**Autonomous underwater glider for long ocean surveys**

**Who needs it**
- An ocean research institute's own instrument team. It builds, flies and repairs its fleet for one survey programme.
- Ship time is scarce, so each glider must profile the sea alone for months.

**What it does**
- Sinks and rises by changing its buoyancy, and glides forward on wings.
- Measures conductivity, temperature and depth.
- Surfaces to fix its position, send data and take orders by satellite.

**Targets**
- Depth: 1500 m.
- Endurance: 4000 hours on one set of batteries, at 0.9 W mean, with a dive about every six hours.
- Length up to 2.3 m and span up to 1.3 m, for the transport crate.
- Up to 60 kg without its deck stand, for a two-person lift.
- Survives a 100 N pull near a wing tip at recovery.
- Keeps steering after months of weed and fouling.
- Comes up by itself if its electronics stop or it sinks too deep.
- Batteries can be changed without resetting any drive.

**Must fit**
- The team's stock conductivity sensor: 182 mm long, 24 mm wide at its blocks, on two M4 threads 60 mm apart. Its cell needs open water.
- A stand for a wet deck that lets the glider be turned about 20 degrees either way.

**Volume and cost**
- 12 a year.
- A premium instrument: a lost glider costs more than good parts. Dedicated tooling must stay simple.

**Maker**
- A precision machine shop. Its lathe takes work up to 300 mm long.

**Design reasoning**

**What 1500 metres asks**

Seawater at 1500 m presses with 1025 × 9.81 × 1500 = 15.1 MPa. On a hull 200 mm across, that is 15.1 × π × 100² = 474 kN of end load. The glider must also weigh what it displaces, about 50 kg, so every kilogram of hull is taken from the batteries.

**Changing buoyancy without a large piston**

A piston could draw in seawater directly. At 100 mm bore it would need a 119 kN screw. I move oil instead, between a bladder inside the hull and two in the flooded tail. A 6 mm plunger bears only 15.1 × 28.3 = 427 N. The circuit moves 900 cm³, a swing of 0.92 kg.

A 3 mm crank throw gives a 6 mm stroke and 0.17 cm³ a turn, or 0.31 cm³/s at 110 rpm. With seal drag the plunger takes 450 N, so the crank needs 450 × 0.003 = 1.35 N·m, and 1.45 with the return spring and friction. The gearmotor is rated at 1.5. Check valves hold the load, so the motor needs no brake.

Oil returns through a solenoid valve. Pressure holds its 1.2 mm seat shut with 17 N, and the coil lifts with 20. The pump body, bulkhead and oil tee contain all the passages, so no pipe can leak.

**Steering from inside**

A rudder would need a moving part outside, where weed can jam it. I move battery packs instead.

- **Pitch:** seven strings of cells slide 100 mm on a central column. At 45 degrees the 7 kg pack pulls 7 × 9.81 × 0.71 = 49 N. I allow 75 N with friction. A worm gearmotor on a module 1 rack is rated at 150 N.
- **Roll:** four strings hang low and turn about the same column. This banks the hull in flight. At the surface it rolls the glider 90 degrees, so that one wing stands up as an aerial mast. That wing asks 1.1 N·m and the pack gives 1.3, with a brass rod at its lowest point. The drive gives 1 × 100/18 = 5.6 N·m before losses.

Both worms hold their setting without current. A dragged ring ends the roll at 190 degrees each way, which protects the lead and the potentiometer.

**Energy sets the mass**

The mission takes 0.9 × 4000 = 3600 Wh. Thirteen lithium primary strings hold 13 × 14.4 × 20 = 3744 Wh in 11.2 kg. Rechargeable cells at 200 Wh/kg would weigh 18.7 kg, and the hull cannot float the difference. Two strings stay fixed beside the electronics. Each string has its own fuse and diode.

**A hull in short lengths**

An 800 mm cylinder in stainless steel with a 7.5 mm wall would weigh 29 kg. In 6061-T6 it weighs 10 kg. At that wall the inner face sees 209 MPa round the hull and 105 along it, 181 MPa combined, against 240 yield.

Buckling decides the ribs. With t/D = 0.039 and L/D = 4.16, a plain tube collapses at 2.42E(t/D)^2.5 / [(1−ν²)^0.75 (L/D − 0.45√(t/D))] = 13 MPa, which is too low. A ring rib at every seam of the cylinder, and more under the wings and the middle frame disc, raise the estimate to 28 MPa.

The lathe sets the seams. Four cylindrical sections and a three-length nose keep the longest hull piece to 263 + 34 = 297 mm. Bolted flanges would take up bore, and the sea already shuts the joints, so each section plugs into the next on a spigot with two O-rings. Shoulders carry the end load. At the narrowest contact, with its pry slots, that is 474,000 / 2,400 = 198 MPa. Three M4 screws hold each joint together on deck, and connect each section to the bulkhead's zinc anode.

The nose lengths are bonded for good, with an O-ring behind the glue. Its solid tip is forward ballast.

**Wings and wet tail**

Laminate skins are bonded round the aerials and round two tongues on each aluminium wing root. A 100 N pull at 535 mm from the axis bends the tongues with 100 × 0.36 = 36 N·m, or 136 MPa. The root's screws end blind in the hull's ribs. Only a 10 mm bore on each side goes through, for the aerial lead. The bores' edges concentrate the stress, so this hull section is 7075-T6 and the others are 6061-T6.

The tail is milled from polypropylene rod, which floats. Syntactic foam fills its spare room. Two vacuum-formed hatches share one simple tool, and the top one is slotted so that the conductivity cell stands in open water.

**Making twelve a year**

Turning, milling, routing and laser cutting need no dies at this volume. One frame disc pattern serves two stations, and one plate pattern serves both ends of each pack. Acetal makes the pack plates, gear and skids, which run dry. Motors, valves, bladders, sensors, connectors and seals are bought.

**Leads to packs that move**

The harness runs inside the column. Leads to the pitch pack form a loop ahead of the nose disc. The roll pack's lead lies in a loose coil round the thrust collar. Wet leads have loops in the tail, so their plugs can be mated before the tail is pushed home.

**Building and opening it**

The pump, tee and bladders go on the bulkhead first. Electronics and column follow, and then the aft hull section. The packs go onto the column next, and the other hull sections slide over them from ahead, on acetal slats that stand proud of the cells. The tail goes on last.

To change cells, remove the three screws at the joint 190 mm ahead of the bulkhead and draw off the hull in front as one piece, stopping after 200 mm to unplug the wing aerials' leads. Pack strings leave sideways once their slats are off. The fixed pair leaves forward through gates in the middle disc, with the fore cups off and the roll pack turned aside, and is tipped over the roll gear. No gear or potentiometer is disturbed.

**Getting home, and resting on deck**

A burn wire releases a weight of 0.82 kg in seawater. Empty bladders leave the glider about 0.92/2 = 0.46 kg heavy, so it rises. The wire fires on command, when a timer misses the processor's heartbeat, or when a switch closes at 165 bar. A reserve battery feeds it if the packs fail.

On deck the hull lies in round foam saddles. They let it turn about 23 degrees either way before a wing tip nears the deck.

**Check against the brief**

- **1500 m:** not met at the aerial bores, not shown at the bulkhead's ports and the hull's screw holes, and otherwise to be tested. The shoulders' 198 MPa leaves a factor of 1.2 on yield. At the aerial bores, even a wall as thick as their 15 mm rib all along would see 3 × 109 − 54 = 273 MPa, which is over the 240 yield of 6061-T6. So the wing section is 7075-T6, at some cost in corrosion resistance. More metal wouldn't do: even an 18 mm wall, all that the frame leaves room for, would see 3 × 92 − 46 = 230 MPa, only 4 per cent under that yield. 7075-T6 yields at about 500 MPa in thin stock and at less in a 200 mm bar, while a plain 7.5 mm wall would see 3 × 209 − 105 = 522 MPa. The ribbed bores lie between 273 and 522, so their edges may still yield locally, and a stress analysis has to show whether this alloy is enough. The analysis must also cover the blind screw holes under the wing roots, the screw holes in the hull's mouths, where 474,000 / 3,660 = 130 MPa along the wall can triple at an edge, and the bulkhead's ports. A plain 30 mm plate resting on its rim would see 1.25 × 15.1 × (98/30)² = 201 MPa at its middle, and a hole about doubles that; how far spigot and skirt relieve it has to be worked out. If these places fail, they need more metal or a stronger alloy. Every hull needs a pressure proof.
- **4000 hours at 0.9 W:** to be tested. The cells hold 4 per cent over the need, before any loss in the cold. Their capacity at deep-water temperature must be measured, and a shortfall asks for more cells, with a longer hull to float them. The 0.86 W budget gives the pump 7 minutes at 14 W a dive, which moves about 130 cm³. Pumping all 900 cm³ at depth would take 48 minutes and 1.9 W on average. Sea trials must show that the small change drives a six-hour dive.
- **Length and span:** met, at 2053 and 1170 mm.
- **Mass:** met, with 52 kg allowed and about 50 kg after trimming.
- **100 N on a wing:** met in the root's metal, at 136 of 240 MPa; the skin bond is to be tested.
- **Weed and fouling:** no steering part moves outside. Growth will add drag and upset trim, so this is to be tested.
- **Satellite link:** 1.3 against 1.1 N·m lifts the wing in calm water. Waves are to be tested.
- **Self-recovery:** not met while one board can block it. The weight itself is enough in seawater with empty bladders, by 0.82 − 0.46 = 0.36 kg. Surface water 7 kg/m³ lighter would use that up, and the weight cannot lift a flooded hull. The release is wired through the driver board, so a fault there could stop it. The timer, and the leads of depth switch, burn wire and beacon, must move to a small board of their own, which itself reads the deck plug that arms the timer, and which packs and reserve battery feed without passing through the driver board; its circuit, and room for it beside the electronics, have to be worked out.
- **Battery change:** not met without a service stand, though no drive needs resetting. With the hull off, the pack cells alone put 54 N·m on the frame, so the bench must prop it. This takes a service stand that grips the aft hull, carries the hull in front as it slides, and props the frame before that hull leaves it and until it is back, or the packs could come down on someone's hands. How it clamps, guides and props has to be worked out.
- **Conductivity sensor:** met; it stands on its own two threads, 60 mm apart, and its 24 mm blocks pass through the 26 mm slot.
- **Deck stand:** met for turning, at about 23 degrees either way; the foam's grip on a wet deck is to be tested, and straps added if it slides.
- **300 mm lathe:** met, at 297 mm for the longest turned piece; the 973 mm column is ground, and the 576 mm tail milled.
- **Cost:** not costed; bought parts and machining must be priced before release. Tooling stays simple, with one form for both hatches.

The drives' tightest margins are pump torque, 1.45 of 1.5 N·m, and valve lift, 17 of 20 N. Both stay open. The torque rests on estimated drag, though it is a short peak in each stroke, and the motor can give 2.6 N·m for a moment. The 17 N leaves out the valve's closing spring. Pump torque and the valve's lift at full pressure are to be tested, and a shortfall asks for a larger motor or coil.

The model that follows doesn't yet include the separate release board or the service stand. The board and the stress analysis of the aerial bores, screw holes and bulkhead hold up any dive at sea. The stand must be ready before any cells go into the packs at the first build, and before the hull comes off at every change.

design.py (build123d, millimetres) builds the pieces and their assembly, and ends with product, the parts list, where each made piece names the folder of its shop programs. Its other words: bodies: what moves as one, the first standing still; joins: how the copies of a body hold; joints: a tree, each at 0 in the pose drawn; stops: copies that meet at the end of a range; couples: gears, screws, belts and cables; followers: pushed along until they touch; springs: their two ends; cables: drawn only; order: each copy with the way it comes from, and how far; show: about six seconds of the product at work; pushed: stays until it is moved on; yearly: how many are made in a year; spec: the ratings, loads, sizes and flows of such a product; drives: what moves each axis; balances: it walks, flies, swims or balances. Part 1 of 4:

FILE: design.py
import math

from build123d import *


# Stations run forward from the bulkhead's shoulder, y is to port, and clock angles run from the top toward port.
AXIS_HEIGHT, LEAN = 280, 22
FORE, AFT, PORT, STARBOARD, UP, DOWN = (1, 0, 0), (-1, 0, 0), (0, 1, 0), (0, -1, 0), (0, 0, 1), (0, 0, -1)
SIDES = (1, -1)
LEAD_IN = 0.5
COARSE = {3: 0.5, 4: 0.7, 5: 0.8, 6: 1}  # ISO 261 pitches
CLEAR = {3: 3.4, 4: 4.5, 5: 5.5}  # ISO 273 medium holes
CAP_HEAD = {3: (5.5, 2.5), 4: (7, 3), 5: (8.5, 4)}  # ISO 4762 head and key
BUTTON_HEAD = {3: (5.7, 1.65, 2), 4: (7.6, 2.2, 2.5)}  # ISO 7380 head, height and key
SUNK_HEAD, SUNK_BY = 2.24, 0.2  # ISO 10642 head in diameters, and how far it lies under the skin

# Pressure hull
HULL_R, AFT_HULL_L, MID_HULL_AT, NOSE_AT, NOSE_L = 100, 190, 445, 800, 600
WING_HULL_L = MID_HULL_AT - AFT_HULL_L
MID_HULL_L = 263  # a seam, for a lathe that takes 300
FORE_HULL_AT = MID_HULL_AT + MID_HULL_L
FORE_HULL_L = NOSE_AT - FORE_HULL_AT
WALL = 7.5  # turned round within 0.05; at 1500 m the hull bears 185 MPa combined, and with its ribs it buckles at 28 MPa
SEAT_R, SEAT_L, SEAT_LEAD, SEAT_ANGLE = 93, 35, 1, 20
MOUTH_LEAD = 2  # this chamfer keeps the end load in the outer half of the wall
LAND_R, LAND_L = SEAT_R + SEAT_LEAD, 11  # the screw holes open in this wider land, which the O-rings pass untouched
SPIGOT_R, SPIGOT_L, SPIGOT_BORE_R, STEP_R, STEP_L = SEAT_R - 0.08, 34, 87, LAND_R - 0.1, LAND_L - 1  # 0.1 of play is left after anodising
BAND_R, BAND_L, BAND_BACK, BAND_LEAD = 82, 12, 7, 5  # the ring rib under each spigot, with a lead-in for the frame
HULL_SEAL, GROOVES, GROOVE_W, GROOVE_R = (180, 3.5), (18, 26), 4.7, 90.2  # ISO 3601 groove for 3.5 cord
HULL_SCREW_AT, HULL_SCREW_CLOCK, HULL_TAP = 7, (0, 120, 240), 7.3  # their holes are cut after coating, so the screws bond each section to the anode
PRY_SLOT = (8, 1.5)  # two in each mouth
JOINTS = (0, AFT_HULL_L, MID_HULL_AT, FORE_HULL_AT, NOSE_AT)  # shoulder of each spigot

# Nose, from its mouth
NOSE_SEAMS = (175, 420)  # three lengths, turned inside and out and bonded, with their seams filled and painted over
NOSE_INSIDE_R = HULL_R - WALL  # the wall thins with the radius, at an even stress
NOSE_SEATS, NOSE_SPIGOT_L, NOSE_SPIGOT_T, NOSE_SEAT_LEAD, GLUE_PLAY = (89.5, 66), 20, 4.5, 1.5, 0.1
NOSE_SEALS, NOSE_GROOVE_AT, NOSE_GROOVE = ((175, 2), (128, 2)), 15, (2.7, 1.55)  # ISO 3601 groove for 2 cord, behind the glue
NOSE_RIB_L, NOSE_RAMP, NOSE_FLAT = 8, 4, 6
NOSE_LAND_R, NOSE_LAND_LEAD = 74.2, 8  # for the frame's nose disc
TIP_FLOOR_AT, TIP_FLOOR_R = 527, 42  # the solid tip is fixed ballast

# Bulkhead and what it carries
RIM_L, PLATE_T, SKIRT_L, SKIRT_R, SKIRT_BORE_R = 24, 30, 18, 88, 80
# The plate dishes 0.3 at 1500 m. Its spigot stands clear of the seat, so the hull bears on the step alone; the grooves then see 150 MPa, the fillet 185 and the hull's mouth 200
BULKHEAD_SPIGOT_R, BULKHEAD_BAND_L, BULKHEAD_FILLET, GROOVE_CORNER = SEAT_R - 0.2, 24, 5, 1
TAIL_SCREW_AT, TAIL_SCREWS = -33, 6
UNF, UNF_PITCH = 11.11, 1.27  # 7/16-20 UNF ports
CONNECTOR_R, CONNECTOR_CLOCK, GAUGE_CLOCK = 64, (90, -90, 115, -115, 65), -65
CONNECTOR_STUD, CONNECTOR_L, GAUGE_STUD, GAUGE_L = 20, 56, 12, 46
DEPTH_SWITCH, DEPTH_SWITCH_L = (36, -32), 32
RELIEF_Z, RELIEF_STUD, RELIEF_L = 60, 12, 22  # relief valve, through which the hull's vacuum is drawn
ANODE_Z, ANODE_D, ANODE_T, ANODE_SINK, ANODE_SEAT = -55, 36, 10, 4, (38, 0.3)  # its seat is faced bare after anodising
BLEED_PLUG = (8, 1, 7, 14, 4)  # M8 x 1 thread, pitch, length, collar and key
# With flat bladders the sea presses on these rings from outside, so their grooves have an inner wall
BLEED_SEAL, NECK_SEAL, NECK_HEX, FACE_GROOVES = (9.5, 1), (12, 1.5), 19, {1: (1.35, 0.75), 1.5: (2, 1.15), 2: (2.6, 1.5)}  # width and depth for each cord
OIL_Z, OIL_D, OIL_SEAL, OIL_SEAL_DEEP = 14, 4, (12, 2), 1.5
GALLERY, GALLERY_D, GALLERY_SEAL = (12, 5), 3, (6, 2)  # it brings the sea's pressure to the side of both valves
TEE_T, TEE_W, TEE_H, TEE_GALLERY, TEE_SCREW_Z, TEE_TAP = 20, 92, 38, 7.5, 13, 8.5
BLADDER_Y, BLADDER_D, BLADDER_L, BLADDER_NECK, BLADDER_WALL = 28, 55, 232, 12, 1.5
SIEVE_D, SIEVE_R, SIEVE_T = 0.8, 1.4, 2  # the holes in each neck are too fine for the sea to press the bladder through
OIL_THREAD = (10, 1)  # M10 x 1 oil ports

# Flooded tail
TAIL_L = 576
TAIL_SEAT_R, TAIL_SEAT_END, TAIL_BORE_R, TAIL_BORE_END = SKIRT_R + 0.15, -125, 75, -146
HATCH_FORE, HATCH_AFT, HATCH_Z, HATCH_T, HATCH_GAP = -135, -505, 45, 3, 0.5
HATCH_INSIDE = (TAIL_L - 2 * HATCH_T, HULL_R - HATCH_T)
HATCH_SCREWS = ((-160, 54), (-330, 47), (-450, 30))  # station and clock angle
PAD_SKIN, PAD_FOOT = (HATCH_INSIDE[0] - 0.5, HATCH_INSIDE[1] - 0.1), 50  # pads under the hatch screws
POSTS, MID_POSTS, CHEEKS, CHANNEL_W = (-190, -147), (-343, -312), (-470, -412), 42
BAY_W, BAY_END, BAY_FLOOR, BAY_CORNER, DRAIN_AT, DRAIN_D = 112, -300, -14, 12, -240, 20
FLOAT_LOBE = ((MID_POSTS[0], 45), (-352, 61), (CHEEKS[1], 51), (CHEEKS[1], 24), (-361, 24))  # half plans of the floats, which fork round the altimeter
KEEL_FLOAT = ((-155, 45), (POSTS[0], 45), (POSTS[0], 71), (MID_POSTS[1], 71), (MID_POSTS[1], 45), *FLOAT_LOBE)
AFT_FLOAT = ((BAY_END - 5, 45), *FLOAT_LOBE)
FLOAT_TOP, AFT_FLOOR, FLOAT_CORNER, FLOAT_PLAY = -19, BAY_FLOOR, 9.5, 0.25
FLOAT_SKIN = (HATCH_INSIDE[0] - 2, HATCH_INSIDE[1] - 0.5)
RING_FLOAT_L = -RIM_L - SKIRT_L - TAIL_SEAT_END - FLOAT_PLAY
CHIN_L, CHIN_TOP = TAIL_SEAT_END - TAIL_BORE_END - FLOAT_PLAY, -17  # the ring float's chin fills the tail's bore under the bladders
RING_FLOAT_WAY, RING_FLOAT_CORNER = ((13, 73), (13, 45), (58, 48), (73, 26), (73, -36), (48, -36), (48, -15)), 9  # half of its way for relief valve, bladders and plugs
FLOOD_AT, FLOOD_CLOCK, VENT_CLOCK, FLOOD_D = -141, 71, 45, 6
WEEP_AT, WEEP_CLOCK, WEEP_D = (-364, -378), 49, 3  # a pair of small holes over each rim of the top hatch
SENSOR_SLOT_W, SENSOR_SLOT_END, WINDOW_AT, WINDOW = 26, -327, (-175, 41), (62, 28)
ALTIMETER_AT, ALTIMETER_D, ALTIMETER_TOP, ALTIMETER_L, ALTIMETER_STUD = -385, 36, -10, 60, 22
NUB_D, NUB_L = 22, 16
WEIGHT_AT, WEIGHT_D, WEIGHT_L, WEIGHT_TOP, WEIGHT_TAP, WEIGHT_SLOT = -440, 46, 72, 7, 14, (3, 2)  # 0.82 kg in the sea, against 0.46 with empty bladders
WEIGHT_ROOF = WEIGHT_TOP + 1  # the weight seats on the release's stud, clear of the tail
EJECTOR_D, EJECTOR_WIRE, EJECTOR_COILS, EJECTOR_FREE, EJECTOR_L = 30, 1.8, 3, 53, 15  # 52 N behind the weight
WELL_D, WEB_T, RELEASE_D, RELEASE_L, FLUSH_Y, FLUSH_D = 32, 10, 14, 12, 11, 4  # wells over altimeter and weight
RELEASE_FLANGE, RELEASE_PIN, RELEASE_PIN_R, STUD_HEX = (18, 4), (3, 6), 11, (8, 7)  # the pin keys the release to the tail, and the hexagon keys the stud to the release
ALTIMETER_WEB, RELEASE_WEB = ALTIMETER_TOP + WEB_T, WEIGHT_TOP + EJECTOR_L + WEB_T
BALLAST_D, BALLAST_T, FORE_BALLAST_R = 32, 10, 50  # discs of 62 g, counted out in the tank test
BALLAST_COUNTS = (2, 2, 2)  # on the nose disc at the top, the bottom and to starboard; a fourth place is free, and each takes four
CABLE_GROOVE_W = 5

# Conductivity and temperature sensor
SENSOR_PLATE_AT, SENSOR_PLATE, SENSOR_PLATE_HOLES, SENSOR_FEET = -245, (100, 134, 3), (80, 124), 60
PLATE_SLIT, PLATE_TONGUE = 4.5, (52, 41)
DECK_SOCKET_AT, DECK_SOCKET, DECK_SOCKET_FEET, DECK_PLUG = (-171, 44), (30, 16, 11), 18, (15.5, 36)  # for the deck lead, under the hatch's window
CTD_Z, CTD_D, CTD_FORE, CTD_AFT = 66, 34, -150, -305
CELL_Z, CELL_D, BLOCK_W, CTD_BLOCKS = 106, 20, 24, ((-185, -140), (-246, -230), (-322, -290))
GUARD_D, GUARD_BEND, GUARD_CLOCK, GUARD_SCREW_AT, GUARD_FLAT = 3, 6, 12, -80, 10
GUARD_RISE, GUARD_TOP, GUARD_LEG_AT, GUARD_LEG_R, GUARD_TOE = 45, 148, -182, 68, 20

# Fin
FIN_T, FIN_EDGE, FIN_CORNER, FIN_AT = 6, 2, 5, -553
FIN = ((FIN_AT, 42), (-593, 230), (-612, 285), (-653, 285), (-600, -185), (-562, -185), (FIN_AT, -45))
FIN_BOLTS, FIN_BOLT_SEAT, FIN_TAP = ((-567, 12), (-567, -12)), 18, 16
FIN_AERIAL, FIN_AERIAL_W = ((-592, 52), (-626, 250)), 20
AERIAL_T, COAX_WAY = 3, 3.4
FAIRING_AT, FAIRING_L, FAIRING_R = -589, 66, 6

# Wings
WING_AT, HALF_SPAN, CHORD, WING_T, SWEEP = 358, 585, 100, 12, 4
CREST, TRAILING_T, TIP_T = 30, 1.2, 6  # the panel thins to its tip
FLANGE_Y, FLANGE, STUB_END = 106, (110, 32), 175
PANEL_L = HALF_SPAN - STUB_END
TONGUES, TONGUE = (-25.5, -58.5), (22, 38, 6)
ROOT_SCREW_X, ROOT_SCREW_Z, ROOT_TAP = (-6, -94), 10, 11.5  # the holes end blind in ribs
COAX_X, FEED_Y, ROOT_WAY, ROOT_POCKET, POTTING_Y = -42, 99, 6.8, (19, 4.5), 100.2
FEED_D, FEED_L, FEED_FLANGE, FEED_CUP, FEED_SEAT, FEED_MOUTH_D = 10, 8.5, (16, 3), (4, 7), 18, 11.5  # a plain reamed bore with a lead-in, and a spot face for the flange
FEED_SEAL, FEED_GROOVES, FEED_GROOVE = (7.5, 1.5), (3.1, 6.3), (7.6, 2.1)  # ISO 3601 groove for 1.5 cord
WING_COAX_D, HULL_COAX_D = 2.4, 1.8  # RG316 and RG178
RIB_R, RIB_LEAD, RIBS = 85, 3, ((ROOT_SCREW_X[1], 14), (COAX_X, 20), (ROOT_SCREW_X[0], 14))  # place behind the leading edge, and width
WING_AERIAL, WING_AERIAL_W = (70, 380), 24

# Oil pump
PUMP_L, PUMP_W, PUMP_TOP, PUMP_STEP, CRANK_Z, THROW = 64, 44, 41, (9, -19), -56, 3
PUMP_BOLTS, PUMP_BOLT_SINK = [(s * 15, z) for s in SIDES for z in (-12, 34)], 5.5
PLUNGER_AT, PLUNGER_D, PLUNGER_L, PLUNGER_HEAD, PLUNGER_FILLET = 32, 6, 52, (14, 3), 0.8
TAIL_BEARING, CAM_BEARING, MAIN_BEARING = (8, 16, 5, 10.6), (15, 28, 7, 19.2), (25, 37, 7, 28.8)  # 688, 6902, 6805: bore, outside, width, inner ring
TAIL_BEARING_AT, MAIN_BEARING_AT, CRANKCASE_END, CRANKCASE_D = 14, 45, 21, 35
CAM_AT, PLUNGER_Z = PLUNGER_AT - CAM_BEARING[2] / 2, CRANK_Z - THROW + CAM_BEARING[1] / 2
CRANK_NECK_D, CRANK_WEB_D, CRANK_COLLAR, CRANK_HUB_D, CRANK_END, CRANK_SCREW_AT = 8.8, 17.5, 3, 19, 67, 59
CLIP_GROOVE, CLIP_EDGE, CLIP_T, CLIP_BACK, CLIP_LUG, CLIP_GAP = (14.3, 1.1), 1.4, 1, 2.2, 3.5, 3.3  # DIN 471 circlip for a 15 mm shaft
ECCENTRIC_AT = CAM_AT - CLIP_GROOVE[1] - CLIP_EDGE
POCKET_D, GLAND_Z, GLAND_THREAD, GLAND_TAP, ROD_SEAL, SEAL_Z, SEAL_TOP, CHAMBER_D = 22, -19, (18, 1), 10, (6, 12, 4), -5, -0.5, 7
SEAL_MOUTH_Z, SEAL_MOUTH_D, SEAL_ANGLE = GLAND_Z + GLAND_TAP + 1.6 * GLAND_THREAD[1], 14, 30  # lead-in for the seal's lips
HOLD_PIN, HOLD_PIN_D = (PLUNGER_AT + 4.5, PLUNGER_Z + 2.5), 3  # a pin through this hole holds the plunger up while the crank goes in
GLAND_COLLAR, GLAND_HEX = (21, 2), (15, 4)
SPRING_D, SPRING_WIRE, SPRING_COILS, SPRING_FREE, SPRING_SEAT = 13, 1.2, 5, 25, (10.4, 2)
SPRING_Z = PLUNGER_Z + PLUNGER_HEAD[1]
SPRING_L = GLAND_Z - GLAND_COLLAR[1] - GLAND_HEX[1] - SPRING_Z
CHECK_D, CHECK_L, CHECK_GAP = 8, 12, 5
CHECK_FIT, BEARING_FIT, HOUSING_PLAY = 0.03, 0.008, 0.01  # interference; the outer rings, whose load stands still, slide in
VALVE_AT, VALVE_FLOOR, VALVE_TAP, VALVE_L, VALVE_LIFT, RETURN_Y = 11, 4.5, 9, 55.5, 2, -8
VALVE_LAND_D, VALVE_STEP_Y, VALVE_LEAD_D = 7, 10, 8  # the nose's ring passes thread and gallery untouched, and seals in a reamed land behind a lead-in
VALVE_SEAL, VALVE_SEAL_AT, VALVE_GROOVE, VALVE_FACE_SEAL = (4.5, 1.5), 2.35, (4.6, 2.1), (11, 1.5)
VALVE_SEAT, VALVE_SEAT_AT, VALVE_HEX, VALVE_COIL = 1.2, 4.5, 17, 20  # at 151 bar the oil holds a poppet on its seat with 17 N, and the coil lifts it with 20
VALVE_ORIFICE = 0.6  # it lets back 37 cm3 a second at 151 bar, and 2 at the surface
SUMP_THREAD, SUMP_TAP = (30, 1.5), 10.5
MOTOR_FLANGE_T, MOTOR_FLANGE_HOLES, MOTOR_FLANGE_WEB, LANTERN_BORE, END_PLAY = 8, 34, 3.5, 33, 0.2
PUMP_MOTOR_AT = PUMP_L + MOTOR_FLANGE_T
PUMP_MOTOR_D, PUMP_GEAR_L, PUMP_CAN_L, PUMP_ENCODER_L, PUMP_PILOT, PUMP_PCD, PUMP_SHAFT = 36, 39.5, 57, 14, (22, 2.5), 28, (8, 20, 7, 15)
RESERVOIR_AT, RESERVOIR, RESERVOIR_ROUND = 74, (110, 140, 92), 12
TRAY_L, TRAY_W, TRAY_T, TRAY_LIP, TRAY_Z = 110, 68, 2, 15, OIL_Z - RESERVOIR[2] / 2
TRAY_SCREWS = [(s * 28, -42.5) for s in SIDES]

# Frame
STRING_L, STRING_PITCH, CELL_OD, BUTTON = 223, 34, 33.5, (18, 3)  # four DD cells, two by two
DISC_R, DISC_T, AFT_DISC_AT = 81.5, 4, 188
DECK_AT = AFT_DISC_AT + DISC_T
CUP_D, CUP_PROUD, CUP_DEEP, CUP_FLANGE_T = 22, 1, 3.5, 3  # a double cup at each end keeps a fixed string's buttons off the metal discs
CUP_WAIST, CUP_ARM_W, CUP_EAR = 16, 8, (40, -13)  # its screws, from the string's middle
GATE_W = CELL_OD + 1  # with the fore cup off, the string is drawn out through a gate in the disc
DECK_L = STRING_L + 2 * CUP_PROUD
MID_DISC_AT = DECK_AT + DECK_L
FRAME_RIB_W = DISC_T + 2 * RIB_LEAD  # the wing hull's rib under the middle disc
TIE_RODS, TIE_ROD_AF, TIE_STUD, TIE_TAP = [(a * 40, b * 60) for a in SIDES for b in SIDES], 8, 12, 10
FIXED_STRING_Z, DISC_WINDOW_AT, DISC_WINDOW = 62, (55, -16), (58, 24)
COLUMN_D, COLUMN_PLAY, COLUMN_WALL, DIMPLE_D, DIMPLE_R, LINER_T = 25, 0.05, 4, 5, 11, 1  # ground under size, so that it is 25 h9 when anodised
HARNESS_SLOT_AT, HARNESS_SLOT = 222, (42, 16)
HUB_AT, HUB_D, HUB_T, HUB_SCREW_Y, BOSS_D = MID_DISC_AT + DISC_T, 46, 8, 18, 34
DECK_Z, DECK_T, DECK_W, DECK_NOTCHES, DECK_NECK, DECK_SCREW_Y = -13, 6, 140, (34, 22), 60, 24
BOARD_T, STANDOFF_L, BOARD, BOARD_HOLES, BOARD_AT = 1.6, 6, (150, 54), (71, 46), (308, 43)
STRING_BOARD, STRING_BOARD_HOLES, STRING_BOARD_Z, STRING_BOARD_AT = (76, 32), ((-34, 12), (34, 12), (0, -12)), -52, 250
RADIO, SMALL_MODULE, RADIO_AT, SMALL_MODULE_AT, MODULE_Y = (45, 41, 13), (30, 25, 10), 305, 366, 42
RESERVE, RESERVE_AT = (56, 33, 17), 302  # four CR2 cells, two by two
MODULES = {"modem": (RADIO, (RADIO_AT, -MODULE_Y)), "beacon": (RADIO, (RADIO_AT, MODULE_Y)), "receiver": (SMALL_MODULE, (SMALL_MODULE_AT, -MODULE_Y)),
           "relay": (SMALL_MODULE, (SMALL_MODULE_AT, 0)), "desiccant": (SMALL_MODULE, (SMALL_MODULE_AT, MODULE_Y)), "reserve": (RESERVE, (RESERVE_AT, 0))}
EAR_L, EAR_T = 10, 2
COMPASS, COMPASS_STANDOFF, COMPASS_TIERS = (50, 30, 10), 50, 3  # far ahead of the pitch motor's magnets
SOCKET_ROW = 19  # the two rows of sockets on the long boards; each socket's place along its row, and its row
DRIVER_SOCKETS = {"fixed pack": (-56, -1), "roll pack": (-44, -1), "pitch pack": (-32, -1), "pitch motor": (-16, -1), "link": (22, -1), "roll motor": (52, -1),
                  "pump": (-54, 1), "valve": (-36, 1), "release": (-25, 1), "beacon": (-13, 1), "priming": (12, 1), "reserve": (24, 1), "depth": (35, 1), "deck": (52, 1)}
CONTROLLER_SOCKETS = {"compass": (-56, 1), "pitch sensor": (-42, 1), "link": (22, 1), "roll sensor": (45, 1), "relay": (56, 1),
                      "pressure": (-58, -1), "ctd": (-46, -1), "altimeter": (-32, -1), "modem": (40, -1), "receiver": (56, -1)}
STRING_INPUTS, STRING_OUTPUT = [(8 * k, 11.5) for k in range(-3, 4)], (32, -9.5)

# Battery packs and their drives
PLATE_R, PACK_PLATE_T, PACK_ROD_R, PACK_ROD_D, PACK_ROD_TAP = 79, 10, 43, 10, 11.5
ROLL_WEIGHT_D, ROLL_WEIGHT = 13, (0, -73.5)  # with this brass rod the pack gives 1.3 N m; a wing that stands out of the sea asks 1.1
INNER_CELL_R, OUTER_CELL_R, PAIR_R = 31.5, 62.5, 59
ROLL_PAIRS, PITCH_PAIRS = ((144, 162), (-144, -162)), ((144, 162), (-144, -162), (72, 54), (-72, -54))  # clock angles of inner and outer cell
ROLL_RIM, PITCH_RIM, ROLL_RODS, PITCH_RODS = (108, -108), (108, -108, 0), (108, 180, -108), (108, 180, -108, 0)
BUTTON_WAY_DEEP, LEAD_HOLE = 5, 14  # the strings slide out sideways, their buttons in grooves; each rim string locks its neighbours, and a slat locks it
SLAT, SLAT_R, SLAT_TAP, PITCH_SLATS = (30, 3), 75.7, 8.2, (*PITCH_RIM, 180)  # the slats stand proud of the cells, and are the skids on which the hull's ribs slide
PACK_L = STRING_L + 2 * PACK_PLATE_T
ROLL_AT, ROLL_PLATE_TOP, ROLL_RANGE = 438, 22, 180
BUSH_OD, BUSH_L, BUSH_FLANGE = 28, 16.5, (35, 1.5)
SMALL_BUSH_OD, SMALL_BUSH_L, SMALL_BUSH_FLANGE = 8, 4, (12, 1)
COLLAR_AT, COLLAR_SCREW_AT, COLLAR_SLOT_AT, COLLAR_SLOT = ROLL_AT + PACK_L + BUSH_FLANGE[1] + END_PLAY, 687.5, 703, (20, 8)
STOP_RING, STOP_LUG, STOP_SLOT_W, STOP_SWING, STOP_PIN, STOP_PIN_R = (44, 9), (8, 29), 5, 25, (5, 16), 26  # a pin on the pack drags a ring, which ends the roll at 190 degrees each way
MODULE, BACKLASH, GEAR_TEETH, PINION_TEETH = 1, 0.1, 100, 18
GEAR_T, GEAR_RECESS, GEAR_SINK = 12, (48, 4), 7
PINION_HUB, PINION_W, PINION_BORE, PINION_FLAT = (14, 5), 8, 6, 2.5
ROLL_CENTRES, ROLL_DRIVE_CLOCK = MODULE * (GEAR_TEETH + PINION_TEETH) / 2, 60
WORM_BOX, WORM_END, WORM_CAN, WORM_SHAFT_L, WORM_BOSS, WORM_TAGS = (46, 32, 25), 14.5, (24.4, 31), 14, (10, 0.8), 8
WORM_HOLES = [(x, s * 9) for x in (-25, 8) for s in SIDES]
POT_D, POT_L, POT_BUSH, POT_SHAFT_L, POT_NUT, PILOT_HOLE = 22, 19, (10, 7), 20, (13, 2), 10.02
PITCH_AT, PITCH_TRAVEL, BUFFER_T, SLIDE_BORE = 779, 100, 3, 25.08
PITCH_FACE = PITCH_AT + PACK_L
COLLAR_END = PITCH_AT - PITCH_TRAVEL / 2 - BUFFER_T
STEADY_AT, STEADY_T, STEADY_HUB_D, STEADY_ARM_W, STEADY_DIMPLE_R = FORE_HULL_AT + 6, 8, 52, 16, 15.5  # it stands on the mid hull's rib, between the two packs
STEADY_SCREW_AT = STEADY_AT + STEADY_T / 2
RACK_AT, RACK, RACK_Z, RACK_SCREW_IN, RACK_SINK, RACK_GAPS = 958, (160, 8, 9), 11.8, 6, 4, 39
PINION_AHEAD, PINION_Z = 24, RACK_Z + RACK[2] - MODULE + MODULE * PINION_TEETH / 2
POT_Z = PINION_Z + MODULE * PINION_TEETH
BRACKET, BRACKET_T, BRACKET_Y, BRACKET_Z = (60, 40, 45), 3, 10, (PINION_Z + POT_Z) / 2
BRACKET_SCREWS, BRACKET_DOWELS, DOWEL, DOWEL_FIT = ((38, 14), (38, -14)), ((24, 9), (24, -9)), (3, 10), 0.03  # dowels set the motor's mesh; the other bracket lines itself up on the pinion's journal
PINION_NECK_D, PINION_BORE_L, JOURNAL_AT, JOURNAL_END = 9, 11.5, 17.5, 22  # the pitch pinion's outer journal, from its hub's face
NOSE_DISC_AT = PITCH_FACE + PITCH_TRAVEL / 2 + BRACKET[0] + BUFFER_T
NOSE_DISC_R, NOSE_DISC_T, NOSE_HUB, NOSE_RING, NOSE_GROOVE_W = 72.5, 12, (42, 14), (139, 5), 6  # the nose squeezes the ring by 0.3
NOSE_WINDOW_R, NOSE_WINDOW_D, BUFFER_Z, BUFFER_STEM = 42, 36, 56, (4, 8)
COLUMN_END = NOSE_DISC_AT + NOSE_DISC_T + NOSE_HUB[1]

# Cradles
FOAM_T, CRADLE_W, GUSSET = 50, 400, (105, 180)
CHOCKS, SADDLE_R, NOSE_SADDLE_R = (-190, 372, 640, 1052), 99.5, 90
AFT_PLANK, FORE_PLANK = ((a - GUSSET[0], b + FOAM_T + GUSSET[0]) for a, b in (CHOCKS[:2], CHOCKS[2:]))


def clock(r, angle):
    return r * math.sin(math.radians(angle)), r * math.cos(math.radians(angle))


def spot(point, way, across=None):
    """A place whose z axis points along the way."""
    return Plane(origin=point, z_dir=way, x_dir=across or (PORT if abs(way[0]) > 0.9 else None)).location


def radial(x, r, angle):
    return spot((x, *clock(r, angle)), (0, *clock(1, angle)), FORE)


def on_face(x, points, way=FORE):
    return [spot((x, y, z), way) for y, z in points]


def tail_r(x, skin=(TAIL_L, HULL_R)):
    return skin[1] * math.sqrt(1 - ((x + RIM_L) / skin[0]) ** 2)


def on_tail(x, angle):
    """A place on the tail's skin, square to it."""
    slope = -(x + RIM_L) * HULL_R ** 2 / (TAIL_L ** 2 * tail_r(x))
    return spot((x, *clock(tail_r(x), angle)), (-slope, *clock(1, angle)), (1, *clock(slope, angle)))


def lower(places, depth):
    return [place * Pos(0, 0, -depth) for place in places]


def hull_screws(x, r=HULL_R - SUNK_BY):
    return [radial(x + HULL_SCREW_AT, r, angle) for angle in HULL_SCREW_CLOCK]


def strings(pairs, rim):
    """Middle and heading of each string of cells in a pack."""
    ends = [(Vector(0, *clock(INNER_CELL_R, a)), Vector(0, *clock(OUTER_CELL_R, b))) for a, b in pairs]
    return [spot((a + b) / 2, FORE, b - a) for a, b in ends] + [spot((0, *clock(PAIR_R, a)), FORE, (0, *clock(1, a + 90))) for a in rim]


def ways_out(pairs, rim):
    """The clock angle at which each string leaves its pack, clear of the rods."""
    return [a + (a - b) / 2 for a, b in pairs] + list(rim)


def buttons(places):
    return [tuple((place * Pos(side * STRING_PITCH / 2, 0, 0)).position)[1:] for place in places for side in SIDES]


def ears(size):
    return [(side * (size[0] + EAR_L) / 2, 0) for side in SIDES]


# Places that two pieces share
CONNECTORS, GAUGE = [clock(CONNECTOR_R, a) for a in CONNECTOR_CLOCK], clock(CONNECTOR_R, GAUGE_CLOCK)
TEE_SCREWS, BLADDERS = [(0, OIL_Z + s * TEE_SCREW_Z) for s in SIDES], [(s * BLADDER_Y, OIL_Z) for s in SIDES]
TEE_FACE = -PLATE_T - TEE_T
BLEED_PORT = spot((-PLATE_T - TEE_GALLERY, -TEE_W / 2, OIL_Z), STARBOARD)
GALLERY_WAY = Vector(PLATE_T, GALLERY[0], GALLERY[1] - OIL_Z)  # aslant through the bulkhead, from the tee's port
GALLERY_MOUTH = spot((0, *GALLERY), tuple(GALLERY_WAY.normalized()), (0, -GALLERY_WAY.Z, GALLERY_WAY.Y))
TAIL_SCREW_PLACES = [radial(TAIL_SCREW_AT, HULL_R - SUNK_BY, k * 360 / TAIL_SCREWS) for k in range(TAIL_SCREWS)]
TOP_HATCH_SCREWS = lower([on_tail(x, s * a) for x, a in HATCH_SCREWS for s in SIDES], SUNK_BY)
HATCH_SCREW_PLACES = TOP_HATCH_SCREWS + [Rot(180, 0, 0) * place for place in TOP_HATCH_SCREWS]
FLOOD_HOLES = [radial(FLOOD_AT, tail_r(FLOOD_AT), s * FLOOD_CLOCK) for s in SIDES]
VENTS = [on_tail(FLOOD_AT, s * VENT_CLOCK) for s in SIDES]
WEEP_HOLES = [on_tail(x, s * WEEP_CLOCK) for x in WEEP_AT for s in SIDES]
GUARD_FEET = [radial(GUARD_SCREW_AT, tail_r(GUARD_SCREW_AT + GUARD_FLAT / 2), s * GUARD_CLOCK) for s in SIDES]
GUARD_LEGS = [radial(GUARD_LEG_AT, HULL_R, s * GUARD_CLOCK) for s in SIDES]
SENSOR_PLATE_SCREWS = [(a * SENSOR_PLATE_HOLES[0] / 2, b * SENSOR_PLATE_HOLES[1] / 2) for a in SIDES for b in SIDES]
SENSOR_SCREWS = [(s * SENSOR_FEET / 2, 0) for s in SIDES]
FIN_BOLT_PLACES = [spot((x, -FIN_BOLT_SEAT, z), STARBOARD) for x, z in FIN_BOLTS]
DECK_SOCKET_SCREWS = [(DECK_SOCKET_AT[0] - SENSOR_PLATE_AT + s * DECK_SOCKET_FEET / 2, DECK_SOCKET_AT[1]) for s in SIDES]
FLUSH_HOLES, RELEASE_PIN_HOLE = [(WEIGHT_AT, s * FLUSH_Y) for s in SIDES], Pos(WEIGHT_AT + RELEASE_PIN_R, 0, RELEASE_WEB)
WINGS = [Rot(turn, 0, 0) * Pos(WING_AT, 0, 0) for turn in (0, 180)]
ROOT_SCREWS = [spot((x, FLANGE_Y - SUNK_BY, s * ROOT_SCREW_Z), PORT) for x in ROOT_SCREW_X for s in SIDES]
FEED = spot((COAX_X, FEED_Y, 0), PORT)
FEED_SEALS = lower([FEED], FEED_GROOVES[0]) + lower([FEED], FEED_GROOVES[1])
MOTOR_FLANGE_SCREWS = [(a * MOTOR_FLANGE_HOLES / 2, b * MOTOR_FLANGE_HOLES / 2) for a in SIDES for b in SIDES]
PUMP_MOTOR_SCREWS = [clock(PUMP_PCD / 2, a) for a in range(0, 360, 90)]
RETURN_VALVE, PRIMING_VALVE = (spot((x, VALVE_FLOOR, GALLERY[1]), PORT, FORE) for x in (VALVE_AT, PLUNGER_AT))
FIXED_STRINGS = [spot((0, 0, s * FIXED_STRING_Z), FORE, (0, s, 0)) for s in SIDES]
CUP_EARS = [(s * CUP_EAR[0], CUP_EAR[1]) for s in SIDES]
CUP_SCREWS = [tuple((string * Pos(*ear)).position)[1:] for string in FIXED_STRINGS for ear in CUP_EARS]
ROLL_STRINGS, PITCH_STRINGS = strings(ROLL_PAIRS, ROLL_RIM), strings(PITCH_PAIRS, PITCH_RIM)
ROLL_WAYS, PITCH_WAYS = ways_out(ROLL_PAIRS, ROLL_RIM), ways_out(PITCH_PAIRS, PITCH_RIM)
ROLL_MOTOR, ROLL_POT = (spot((MID_DISC_AT, *clock(ROLL_CENTRES, s * ROLL_DRIVE_CLOCK)), FORE, STARBOARD) for s in (-1, 1))
ROLL_MOTOR_SCREWS = [tuple((ROLL_MOTOR * Pos(*p)).position)[1:] for p in WORM_HOLES]
HUB_SCREWS, DECK_SCREWS = [(s * HUB_SCREW_Y, 0) for s in SIDES], [(s * DECK_SCREW_Y, DECK_Z - DECK_T / 2) for s in SIDES]
PACK_BOARD_HOLES = [(y, STRING_BOARD_Z + z) for y, z in STRING_BOARD_HOLES]
PITCH_BRACKET_HOLES, PITCH_DOWELS = [(s * y, BRACKET_Z + z) for s in SIDES for y, z in BRACKET_SCREWS], [(y, BRACKET_Z + z) for y, z in BRACKET_DOWELS]
BOARD_SCREWS = [(a * BOARD_HOLES[0], b * BOARD_HOLES[1] / 2) for a in (-1, 0, 1) for b in SIDES]
DRIVER, CONTROLLER = (Pos(BOARD_AT[0], s * BOARD_AT[1], DECK_Z + STANDOFF_L) for s in SIDES)
DECK_BOARD = spot((STRING_BOARD_AT, 0, DECK_Z - DECK_T - STANDOFF_L), DOWN, PORT)
MODULE_PLACES = {name: spot((x, y, DECK_Z - DECK_T), DOWN, FORE) for name, (_, (x, y)) in MODULES.items()}
DECK_STANDOFFS = [board * Pos(x, y, -STANDOFF_L) for board, holes in ((CONTROLLER, BOARD_SCREWS), (DRIVER, BOARD_SCREWS), (DECK_BOARD, STRING_BOARD_HOLES)) for x, y in holes]
MODULE_FEET = [MODULE_PLACES[name] * Pos(*p) for name, (size, _) in MODULES.items() for p in ears(size)]
RACK_SCREWS = (RACK_AT + RACK_SCREW_IN, RACK_AT + RACK[0] - RACK_SCREW_IN)
DIMPLES = (HUB_AT + HUB_T / 2, COLLAR_SCREW_AT, COLUMN_END - NOSE_HUB[1] / 2)
NOSE_WINDOWS = [clock(NOSE_WINDOW_R, a) for a in range(45, 360, 90)]
COMPASS_FEET, FORE_BALLAST = ears(COMPASS), [clock(FORE_BALLAST_R, a) for a in (0, 180, -90, 90)]
FORE_BUFFERS = [(s * (BRACKET_Y + BRACKET_T / 2), BUFFER_Z) for s in SIDES]


# Features

def half_section(*points):
    """Points (along, radius), for a revolve about X."""
    with BuildSketch() as sketch:
        Polygon(*points, align=None)
    return sketch.sketch


def upright_section(*points):
    """Points (radius, height), for a revolve about Z."""
    return Plane.XZ * half_section(*points)


def drill(places, d, depth, start=0):
    with Locations(*lower(places, start)):
        Cylinder(d / 2, depth - start, align=(Align.CENTER, Align.CENTER, Align.MAX), mode=Mode.SUBTRACT)


def tap(places, d, depth, pitch=None):
    """A thread at its major diameter, and the run-on of its tap drill."""
    pitch = pitch or COARSE[d]
    drill(places, d, depth, -LEAD_IN)
    drill(places, round(d - pitch, 1), depth + 1.6 * pitch)


def sink(places, d):
    """A 90 degree countersink of that diameter at the places."""
    with Locations(*lower(places, -1)):
        Cone(0, d / 2 + 1, d / 2 + 1, align=(Align.CENTER, Align.CENTER, Align.MAX), mode=Mode.SUBTRACT)


def sunk_holes(places, d, depth):
    drill(places, CLEAR[d], depth, -LEAD_IN)
    sink(places, SUNK_HEAD * d)


def lead_in(places, d, bore):
    """A 60 degree cone from that diameter down to the bore."""
    with Locations(*places):
        Cone(bore / 2, d / 2, (d - bore) / 2 / math.tan(math.radians(SEAL_ANGLE)), align=(Align.CENTER, Align.CENTER, Align.MAX), mode=Mode.SUBTRACT)


def face_groove(places, bore, cord):
    """A groove whose inner wall backs that O-ring."""
    width, depth = FACE_GROOVES[cord]
    for place in places:
        with BuildSketch(Plane(place)) as ring:
            Circle(bore / 2 + width)
            Circle(bore / 2, mode=Mode.SUBTRACT)
        extrude(ring.sketch, amount=-depth, mode=Mode.SUBTRACT)


def in_groove(places, cord):
    """Where the O-rings of those face grooves lie."""
    return lower(places, FACE_GROOVES[cord][1] / 2)


def grooved(r, places, root_d, width):
    """Points (radius, height) up a shank with O-ring grooves at those heights."""
    return [(radius, z + side * width / 2) for z in places for side, radius in ((-1, r), (-1, root_d / 2), (1, root_d / 2), (1, r))]


def hexagon(af, z, height, mode=Mode.ADD, turn=30):
    with BuildSketch(Plane.XY.offset(z)) as sketch:
        RegularPolygon(af / 2, 6, major_radius=False, rotation=turn)
    extrude(sketch.sketch, amount=height, mode=mode)


def rod(d, start, end, mode=Mode.ADD):
    with Locations((0, 0, (start + end) / 2)):
        Cylinder(d / 2, abs(end - start), mode=mode)


def quarter_ellipse(length, r, x=0, way=1):
    with BuildSketch() as sketch:
        with Locations((x, 0)):
            Ellipse(length, r)
            Rectangle(2 * length, 2 * r, align=(Align.MIN if way > 0 else Align.MAX, Align.MIN), mode=Mode.INTERSECT)
    return sketch.sketch


def slot_between(a, b, width):
    with BuildSketch() as sketch:
        SlotCenterPoint(tuple((Vector(a) + Vector(b)) / 2)[:2], b, width)
    return sketch.sketch


def gear_outline(teeth):
    """Involute teeth of 20 degrees, one of them on the x axis."""
    pitch_r = MODULE * teeth / 2
    base, root, tip = pitch_r * math.cos(math.radians(20)), pitch_r - 1.25 * MODULE, pitch_r + MODULE

    def involute(r):
        pressure = math.acos(min(base / r, 1))
        return math.tan(pressure) - pressure

    def flank(r, side):
        angle = side * ((math.pi * MODULE / 2 - BACKLASH) / (2 * pitch_r) + involute(pitch_r) - involute(r))
        return r * math.cos(angle), r * math.sin(angle)

    foot = max(base, root)
    with BuildSketch() as tooth:
        with BuildLine():
            for side in SIDES:
                ThreePointArc(*(flank(r, side) for r in (foot, (foot + tip) / 2, tip)))
            RadiusArc(flank(tip, -1), flank(tip, 1), -tip)
            Polyline(flank(foot, 1), flank(root - MODULE, 1), flank(root - MODULE, -1), flank(foot, -1))
        make_face()
    with BuildSketch() as sketch:
        Circle(root)
        with PolarLocations(0, teeth):
            add(tooth.sketch)
    return sketch.sketch


# Pressure hull

def seat():
    """From the mouth over the screws' land to the end of the O-rings' seat."""
    return [(0, LAND_R + MOUTH_LEAD), (MOUTH_LEAD, LAND_R), (LAND_L, LAND_R), (LAND_L + SEAT_LEAD / math.tan(math.radians(SEAT_ANGLE)), SEAT_R), (SEAT_L, SEAT_R)]


def cut_mouth():
    """Three countersunk holes and two pry slots."""
    sunk_holes(hull_screws(0), 4, WALL)
    Box(2 * PRY_SLOT[1], 3 * HULL_R, PRY_SLOT[0], mode=Mode.SUBTRACT)


def spigot(grooves=GROOVES, outside=SPIGOT_R):
    """From the shoulder over the grooves to the end face."""
    walls = [(u, r) for r, u in grooved(outside, grooves, 2 * GROOVE_R, GROOVE_W)]
    return [(0, STEP_R), (STEP_L, STEP_R), (LAND_L, outside), *walls, (SPIGOT_L - SEAT_LEAD, outside), (SPIGOT_L, outside - SEAT_LEAD)]


def spigot_bore(band=BAND_L):
    return [(SPIGOT_L, SPIGOT_BORE_R), (band + SPIGOT_BORE_R - BAND_R, SPIGOT_BORE_R), (band, BAND_R)]


def band_back(length):
    """From the wall up to the crest of the rib under a section's spigot."""
    return [(length - BAND_BACK, HULL_R - WALL), (length - BAND_BACK, BAND_R + BAND_LEAD), (length - BAND_BACK + BAND_LEAD, BAND_R)]


def wing_ribs():
    """The outline of each rib, from aft: three under the wings, and one under the frame's middle disc."""
    ribs = [(WING_AT + x, width, RIB_R) for x, width in RIBS] + [(MID_DISC_AT + DISC_T / 2, FRAME_RIB_W, BAND_R)]
    return [[(x - AFT_HULL_L + side * (width / 2 - inset), r) for side in (-1, 1) for inset, r in ((0, HULL_R - WALL), (0, crest + RIB_LEAD), (RIB_LEAD, crest))[::-side]] for x, width, crest in ribs]


def hull_section(length, ribs=()):
    """A seat at the aft end, and a spigot on a ring rib at the fore end."""
    fore = [(length + u, r) for u, r in ((0, HULL_R), *spigot(), *spigot_bore())]
    revolve(half_section((0, HULL_R), *seat(), (SEAT_L, HULL_R - WALL), *(corner for rib in ribs for corner in rib), *band_back(length), *reversed(fore)), Axis.X)
    cut_mouth()
    tap(hull_screws(length, STEP_R), 4, HULL_TAP)


def make_aft_hull():
    with BuildPart() as hull:
        hull_section(AFT_HULL_L)
    return hull.part


def make_wing_hull():
    with BuildPart() as hull:
        hull_section(WING_HULL_L, wing_ribs())
        for wing in WINGS:
            here = Pos(-AFT_HULL_L, 0, 0) * wing
            tap(lower([here * screw for screw in ROOT_SCREWS], FLANGE_Y - SUNK_BY - HULL_R), 5, ROOT_TAP)
            drill([here * FEED], FEED_SEAT, 0, -WALL)
            drill([here * FEED], FEED_D, HULL_R - BAND_R)
            lead_in([here * FEED], FEED_MOUTH_D, FEED_D)
    return hull.part


def make_mid_hull():
    with BuildPart() as hull:
        hull_section(MID_HULL_L)
    return hull.part


def make_fore_hull():
    with BuildPart() as hull:
        hull_section(FORE_HULL_L)
    return hull.part


def on_nose(u, r=HULL_R):
    """The point at that station on the nose's skin, or on the inside of its wall."""
    return u, r * math.sqrt(1 - (u / NOSE_L) ** 2)


def nose_run_out(r):
    """Where a bore of that radius meets the inside of the nose's wall."""
    return NOSE_L * math.sqrt(1 - (r / NOSE_INSIDE_R) ** 2), r


def nose_spigot(k, grooves=(NOSE_GROOVE_AT,)):
    """From the shoulder at that seam, over glue land and groove to the spigot's bore."""
    seam, seat_r = NOSE_SEAMS[k], NOSE_SEATS[k]
    r, end = seat_r - GLUE_PLAY, seam - NOSE_SPIGOT_L
    walls = [(seam - u, radius) for radius, u in grooved(r, grooves, 2 * (seat_r - NOSE_GROOVE[1]), NOSE_GROOVE[0])]
    return [on_nose(seam), (seam, r), *walls, (end + LEAD_IN, r), (end, r - LEAD_IN), (end, seat_r - NOSE_SPIGOT_T)]


def nose_seat(k):
    """From the lead-in of the seat at that seam to the skin."""
    return [(NOSE_SEAMS[k] - NOSE_SEAT_LEAD, NOSE_SEATS[k]), (NOSE_SEAMS[k], NOSE_SEATS[k] + LEAD_IN), on_nose(NOSE_SEAMS[k])]


def nose_middle_ribs():
    """From aft: the back of the rib under the spigot, the land for the nose disc, and the fore seat."""
    rib, land, seat_at = NOSE_SEAMS[0] + NOSE_RIB_L, NOSE_DISC_AT - NOSE_AT, NOSE_SEAMS[1] - NOSE_SPIGOT_L - 2
    foot = on_nose(rib + NOSE_RAMP + NOSE_FLAT, NOSE_INSIDE_R)
    return ([(rib, NOSE_SEATS[0] - NOSE_SPIGOT_T), (rib + NOSE_RAMP, foot[1]), foot], [on_nose(land - NOSE_LAND_LEAD, NOSE_INSIDE_R), (land, NOSE_LAND_R), nose_run_out(NOSE_LAND_R)],
            [on_nose(seat_at - NOSE_RAMP, NOSE_INSIDE_R), (seat_at, NOSE_SEATS[1])])


def tip_hollow():
    return [(NOSE_SEAMS[1] + NOSE_SPIGOT_L, NOSE_SEATS[1] - NOSE_SPIGOT_T), (TIP_FLOOR_AT, TIP_FLOOR_R)]


def nose_section(*runs):
    """Runs of corners lead from the skin's aft edge round the inside to its fore edge; between them the wall follows the skin."""
    curves = [(HULL_R, runs[0][0], runs[-1][-1])] + [(NOSE_INSIDE_R, a[-1], b[0]) for a, b in zip(runs, runs[1:])]
    with BuildSketch() as section:
        with BuildLine():
            for run in runs:
                Polyline(*run)
            for r, aft, fore in curves:
                start, end = (math.degrees(math.acos(u / NOSE_L)) for u, _ in (fore, aft))
                EllipticalCenterArc((0, 0), NOSE_L, r, start, arc_size=end - start)
        make_face()
    return section.sketch


def make_nose():
    with BuildPart() as nose:
        revolve(nose_section([on_nose(0), *seat(), on_nose(SEAT_L, NOSE_INSIDE_R)], [nose_run_out(NOSE_SEATS[0]), *nose_seat(0)]), Axis.X)
        cut_mouth()
    return nose.part


def make_nose_middle():
    rib, land, fore_seat = nose_middle_ribs()
    with BuildPart() as middle:
        revolve(nose_section([*nose_spigot(0), *rib], land, [*fore_seat, *nose_seat(1)]), Axis.X)
    return middle.part


def make_nose_tip():
    with BuildPart() as tip:
        revolve(nose_section([*nose_spigot(1), *tip_hollow(), (TIP_FLOOR_AT, 0), on_nose(NOSE_L)]), Axis.X)
    return tip.part

def make_bulkhead():
    end = -RIM_L - SKIRT_L
    with BuildPart() as bulkhead:
        with BuildSketch() as section:
            Polygon(*spigot(outside=BULKHEAD_SPIGOT_R), *spigot_bore(BULKHEAD_BAND_L), (0, BAND_R), (0, 0), (-PLATE_T, 0), (-PLATE_T, SKIRT_BORE_R), (end, SKIRT_BORE_R), (end, SKIRT_R - SEAT_LEAD),
                    (end + SEAT_LEAD, SKIRT_R), (-RIM_L, SKIRT_R), (-RIM_L, HULL_R), (0, HULL_R), align=None)
            fillet(section.vertices().sort_by_distance((0, BAND_R))[0], BULKHEAD_FILLET)
            fillet(section.vertices().filter_by_position(Axis.Y, GROOVE_R - LEAD_IN, GROOVE_R + LEAD_IN), GROOVE_CORNER)
        revolve(axis=Axis.X)
        tap(hull_screws(0, STEP_R), 4, HULL_TAP)
        drill(TAIL_SCREW_PLACES, 5, HULL_R - SKIRT_BORE_R + 1)
        drill(on_face(0, [*CONNECTORS, GAUGE, DEPTH_SWITCH, (0, RELIEF_Z)]), UNF, PLATE_T)
        drill(on_face(0, [(0, OIL_Z)]), OIL_D, PLATE_T)
        drill([GALLERY_MOUTH], GALLERY_D, GALLERY_WAY.length + 1, -GALLERY_D)
        tap(on_face(0, TIE_RODS + PUMP_BOLTS), 5, TIE_STUD + 1.5)
        drill(on_face(-PLATE_T, [(0, ANODE_Z)], AFT), *ANODE_SEAT)
        tap(on_face(-PLATE_T, [(0, ANODE_Z), *TEE_SCREWS], AFT), 5, TIE_STUD)
    return bulkhead.part


def make_oil_tee():
    with BuildPart() as tee:
        with BuildSketch(Plane.YZ.offset(TEE_FACE)):
            with Locations((0, OIL_Z)):
                RectangleRounded(TEE_W, TEE_H, 5)
        extrude(amount=TEE_T)
        drill(on_face(-PLATE_T, TEE_SCREWS), CLEAR[5], TEE_T)
        face_groove(on_face(-PLATE_T, [(0, OIL_Z)]), *OIL_SEAL)
        drill(on_face(-PLATE_T, [(0, OIL_Z)]), OIL_D, TEE_GALLERY)
        tap(on_face(TEE_FACE, BLADDERS, AFT), OIL_THREAD[0], TEE_TAP, OIL_THREAD[1])
        drill(on_face(TEE_FACE, BLADDERS, AFT), OIL_D, TEE_T - TEE_GALLERY)
        tap([BLEED_PORT], BLEED_PLUG[0], TEE_TAP, BLEED_PLUG[1])
        drill([BLEED_PORT], BLEED_PLUG[0] - BLEED_PLUG[1], TEE_W / 2 + BLADDER_Y + OIL_D)
    return tee.part


# Tail

def tail_skin(skin=(TAIL_L, HULL_R)):
    return quarter_ellipse(*skin, -RIM_L, -1)


def tail_outline():
    """An arc over the seat, and the ellipse from there to the tip."""
    stations, angle = (-RIM_L, (TAIL_SEAT_END - RIM_L) / 2, TAIL_SEAT_END), math.degrees(math.acos((TAIL_SEAT_END + RIM_L) / TAIL_L))
    with BuildSketch() as outline:
        with BuildLine():
            ThreePointArc(*((x, tail_r(x)) for x in stations))
            EllipticalCenterArc((-RIM_L, 0), TAIL_L, HULL_R, angle, arc_size=180 - angle)
            Polyline((-RIM_L - TAIL_L, 0), (-RIM_L, 0), (-RIM_L, HULL_R))
        make_face()
    return outline.sketch


def pad_plan(side):
    """Where the hatch on that side is backed."""
    shrink = math.sqrt(1 - (PAD_FOOT / PAD_SKIN[1]) ** 2)
    with BuildSketch() as plan:
        for (aft, fore), gap in ((POSTS, BAY_W), (MID_POSTS, CHANNEL_W), (CHEEKS, CHANNEL_W)):
            with Locations(((aft + fore) / 2, 0)):
                Rectangle(fore - aft, 2 * HULL_R)
                if side > 0:
                    Rectangle(fore - aft, gap, mode=Mode.SUBTRACT)
        with Locations((-RIM_L, 0)):
            Ellipse(PAD_SKIN[0] * shrink, PAD_SKIN[1] * shrink, mode=Mode.INTERSECT)
    return plan.sketch


def float_plan(half, play=0):
    with BuildSketch() as plan:
        Polygon(*half, *((x, -y) for x, y in reversed(half)), align=None)
        fillet(plan.vertices(), FLOAT_CORNER)
        if play:
            offset(amount=-play)
    return plan.sketch


def make_tail():
    with BuildPart() as pads:
        for side in SIDES:
            extrude(Pos(0, 0, side * HATCH_Z) * pad_plan(side), amount=HULL_R, dir=(0, 0, side))
        revolve(tail_skin(PAD_SKIN), Axis.X, mode=Mode.INTERSECT)
    with BuildPart() as tail:
        revolve(tail_outline(), Axis.X)
        with Locations(*(((HATCH_FORE + HATCH_AFT) / 2, 0, side * (HATCH_Z + HULL_R / 2)) for side in SIDES)):
            Box(HATCH_FORE - HATCH_AFT, 2 * HULL_R, HULL_R, mode=Mode.SUBTRACT)
        add(pads.part)
        mouth = on_face(-RIM_L, [(0, 0)])
        drill(mouth, 2 * TAIL_SEAT_R, -RIM_L - TAIL_SEAT_END)
        drill(mouth, 2 * TAIL_BORE_R, -RIM_L - TAIL_BORE_END)
        with BuildSketch(Plane.XY.offset(BAY_FLOOR)) as bay:
            with Locations((BAY_END, 0)):
                Rectangle(HATCH_FORE - BAY_END, BAY_W, align=(Align.MIN, Align.CENTER))
            fillet(bay.vertices().group_by(Axis.X)[0], BAY_CORNER)
        extrude(amount=HATCH_Z - BAY_FLOOR, mode=Mode.SUBTRACT)
        extrude(Pos(0, 0, FLOAT_TOP) * float_plan(KEEL_FLOAT), amount=HULL_R, dir=DOWN, mode=Mode.SUBTRACT)
        extrude(Pos(0, 0, AFT_FLOOR) * float_plan(AFT_FLOAT), amount=HULL_R, dir=UP, mode=Mode.SUBTRACT)
        for x, d, top, web, stud in ((ALTIMETER_AT, ALTIMETER_D + 1, ALTIMETER_TOP, ALTIMETER_WEB, 12.5), (WEIGHT_AT, WEIGHT_D + 2, WEIGHT_ROOF, RELEASE_WEB, RELEASE_D + 0.5)):
            drill([spot((x, 0, -HULL_R), DOWN)], d, HULL_R + top)
            drill([spot((x, 0, HATCH_Z), UP)], WELL_D, HATCH_Z - web)
            drill([spot((x, 0, HATCH_Z), UP)], stud, HATCH_Z - top)
        drill([spot((WEIGHT_AT, 0, WEIGHT_TOP), DOWN)], WELL_D, EJECTOR_L)
        drill([Pos(x, y, RELEASE_WEB) for x, y in FLUSH_HOLES], FLUSH_D, WEB_T)  # the sea's way to the burn wire
        drill([RELEASE_PIN_HOLE], RELEASE_PIN[0] + 0.2, WEB_T)
        with Locations((HATCH_AFT, 0, HATCH_Z)):
            Box(HATCH_AFT - FIN_AT, CABLE_GROOVE_W, HATCH_Z, align=(Align.MAX, Align.CENTER, Align.MIN), mode=Mode.SUBTRACT)
        with Locations((FIN_AT, 0, 0)):
            Box(HULL_R, FIN_T + 0.1, HULL_R, align=(Align.MAX, Align.CENTER, Align.CENTER), mode=Mode.SUBTRACT)
        drill(FIN_BOLT_PLACES, CLEAR[4], FIN_BOLT_SEAT)
        drill(FIN_BOLT_PLACES, 8, 0, -FIN_BOLT_SEAT - FIN_T)
        tap(lower(FIN_BOLT_PLACES, FIN_BOLT_SEAT + FIN_T / 2), 4, FIN_TAP)
        sunk_holes(TAIL_SCREW_PLACES, 5, HULL_R - SKIRT_BORE_R)
        drill(FLOOD_HOLES, FLOOD_D, HULL_R - TAIL_BORE_R, -1)
        tap(lower(HATCH_SCREW_PLACES, HATCH_T - SUNK_BY), 4, 10.5)
        tap([spot((SENSOR_PLATE_AT + x, y, HATCH_Z), UP) for x, y in SENSOR_PLATE_SCREWS], 4, 10.5)
        drill(GUARD_FEET, 3, HULL_R - SKIRT_R + 1, -LEAD_IN)
    return tail.part


def make_keel_float():
    """Shut in between its pocket and the bottom hatch."""
    with BuildPart() as block:
        extrude(Pos(0, 0, FLOAT_TOP) * float_plan(KEEL_FLOAT, FLOAT_PLAY), amount=HULL_R, dir=DOWN)
        revolve(tail_skin(FLOAT_SKIN), Axis.X, mode=Mode.INTERSECT)
    return block.part


def make_aft_float():
    """Shut in under the top hatch, with a channel for the leads."""
    with BuildPart() as block:
        extrude(Pos(0, 0, AFT_FLOOR) * float_plan(AFT_FLOAT, FLOAT_PLAY), amount=HULL_R, dir=UP)
        revolve(tail_skin(FLOAT_SKIN), Axis.X, mode=Mode.INTERSECT)
        with Locations((BAY_END, 0, HATCH_Z)):
            Box(TAIL_L, CHANNEL_W, HULL_R, align=(Align.CENTER, Align.CENTER, Align.MIN), mode=Mode.SUBTRACT)
    return block.part


def ring_float_way():
    with BuildSketch(Plane.YZ) as way:
        Polygon(*RING_FLOAT_WAY[::-1], *((-y, z) for y, z in RING_FLOAT_WAY), align=None)
        fillet(way.vertices(), RING_FLOAT_CORNER)
    return way.sketch


def chin_plan():
    with BuildSketch(Plane.YZ) as plan:
        Circle(TAIL_BORE_R - FLOAT_PLAY)
        with Locations((0, CHIN_TOP)):
            Rectangle(2 * HULL_R, HULL_R, align=(Align.CENTER, Align.MIN), mode=Mode.SUBTRACT)
    return plan.sketch


def make_ring_float():
    """It fills the tail's mouth; the two lower plugs keep it from turning."""
    with BuildPart() as ring:
        with BuildSketch(Plane.YZ):
            Circle(TAIL_SEAT_R - FLOAT_PLAY)
        extrude(amount=RING_FLOAT_L)
        extrude(chin_plan(), amount=CHIN_L, dir=AFT)
        extrude(ring_float_way(), amount=RING_FLOAT_L, both=True, mode=Mode.SUBTRACT)
    return ring.part


def hatch_shell():
    """The formed and trimmed shell, with its screw holes."""
    revolve(tail_skin(), Axis.X)
    revolve(tail_skin(HATCH_INSIDE), Axis.X, mode=Mode.SUBTRACT)
    with Locations(((HATCH_FORE + HATCH_AFT) / 2, 0, HATCH_Z + (HATCH_GAP + HULL_R) / 2)):
        Box(HATCH_FORE - HATCH_AFT - 2 * HATCH_GAP, 2 * HULL_R, HULL_R, mode=Mode.INTERSECT)
    sunk_holes(TOP_HATCH_SCREWS, 4, 2 * HATCH_T)


def top_hatch_openings():
    with BuildSketch() as openings:
        with Locations((SENSOR_SLOT_END, 0)):
            RectangleRounded(-SENSOR_SLOT_END, SENSOR_SLOT_W, 4, align=(Align.MIN, Align.CENTER))
        with Locations(WINDOW_AT):
            RectangleRounded(*WINDOW, 6)
    return openings.sketch


def bottom_hatch_openings():
    return ((DRAIN_AT, DRAIN_D), (ALTIMETER_AT, NUB_D + 2), (WEIGHT_AT, WEIGHT_D + 4))
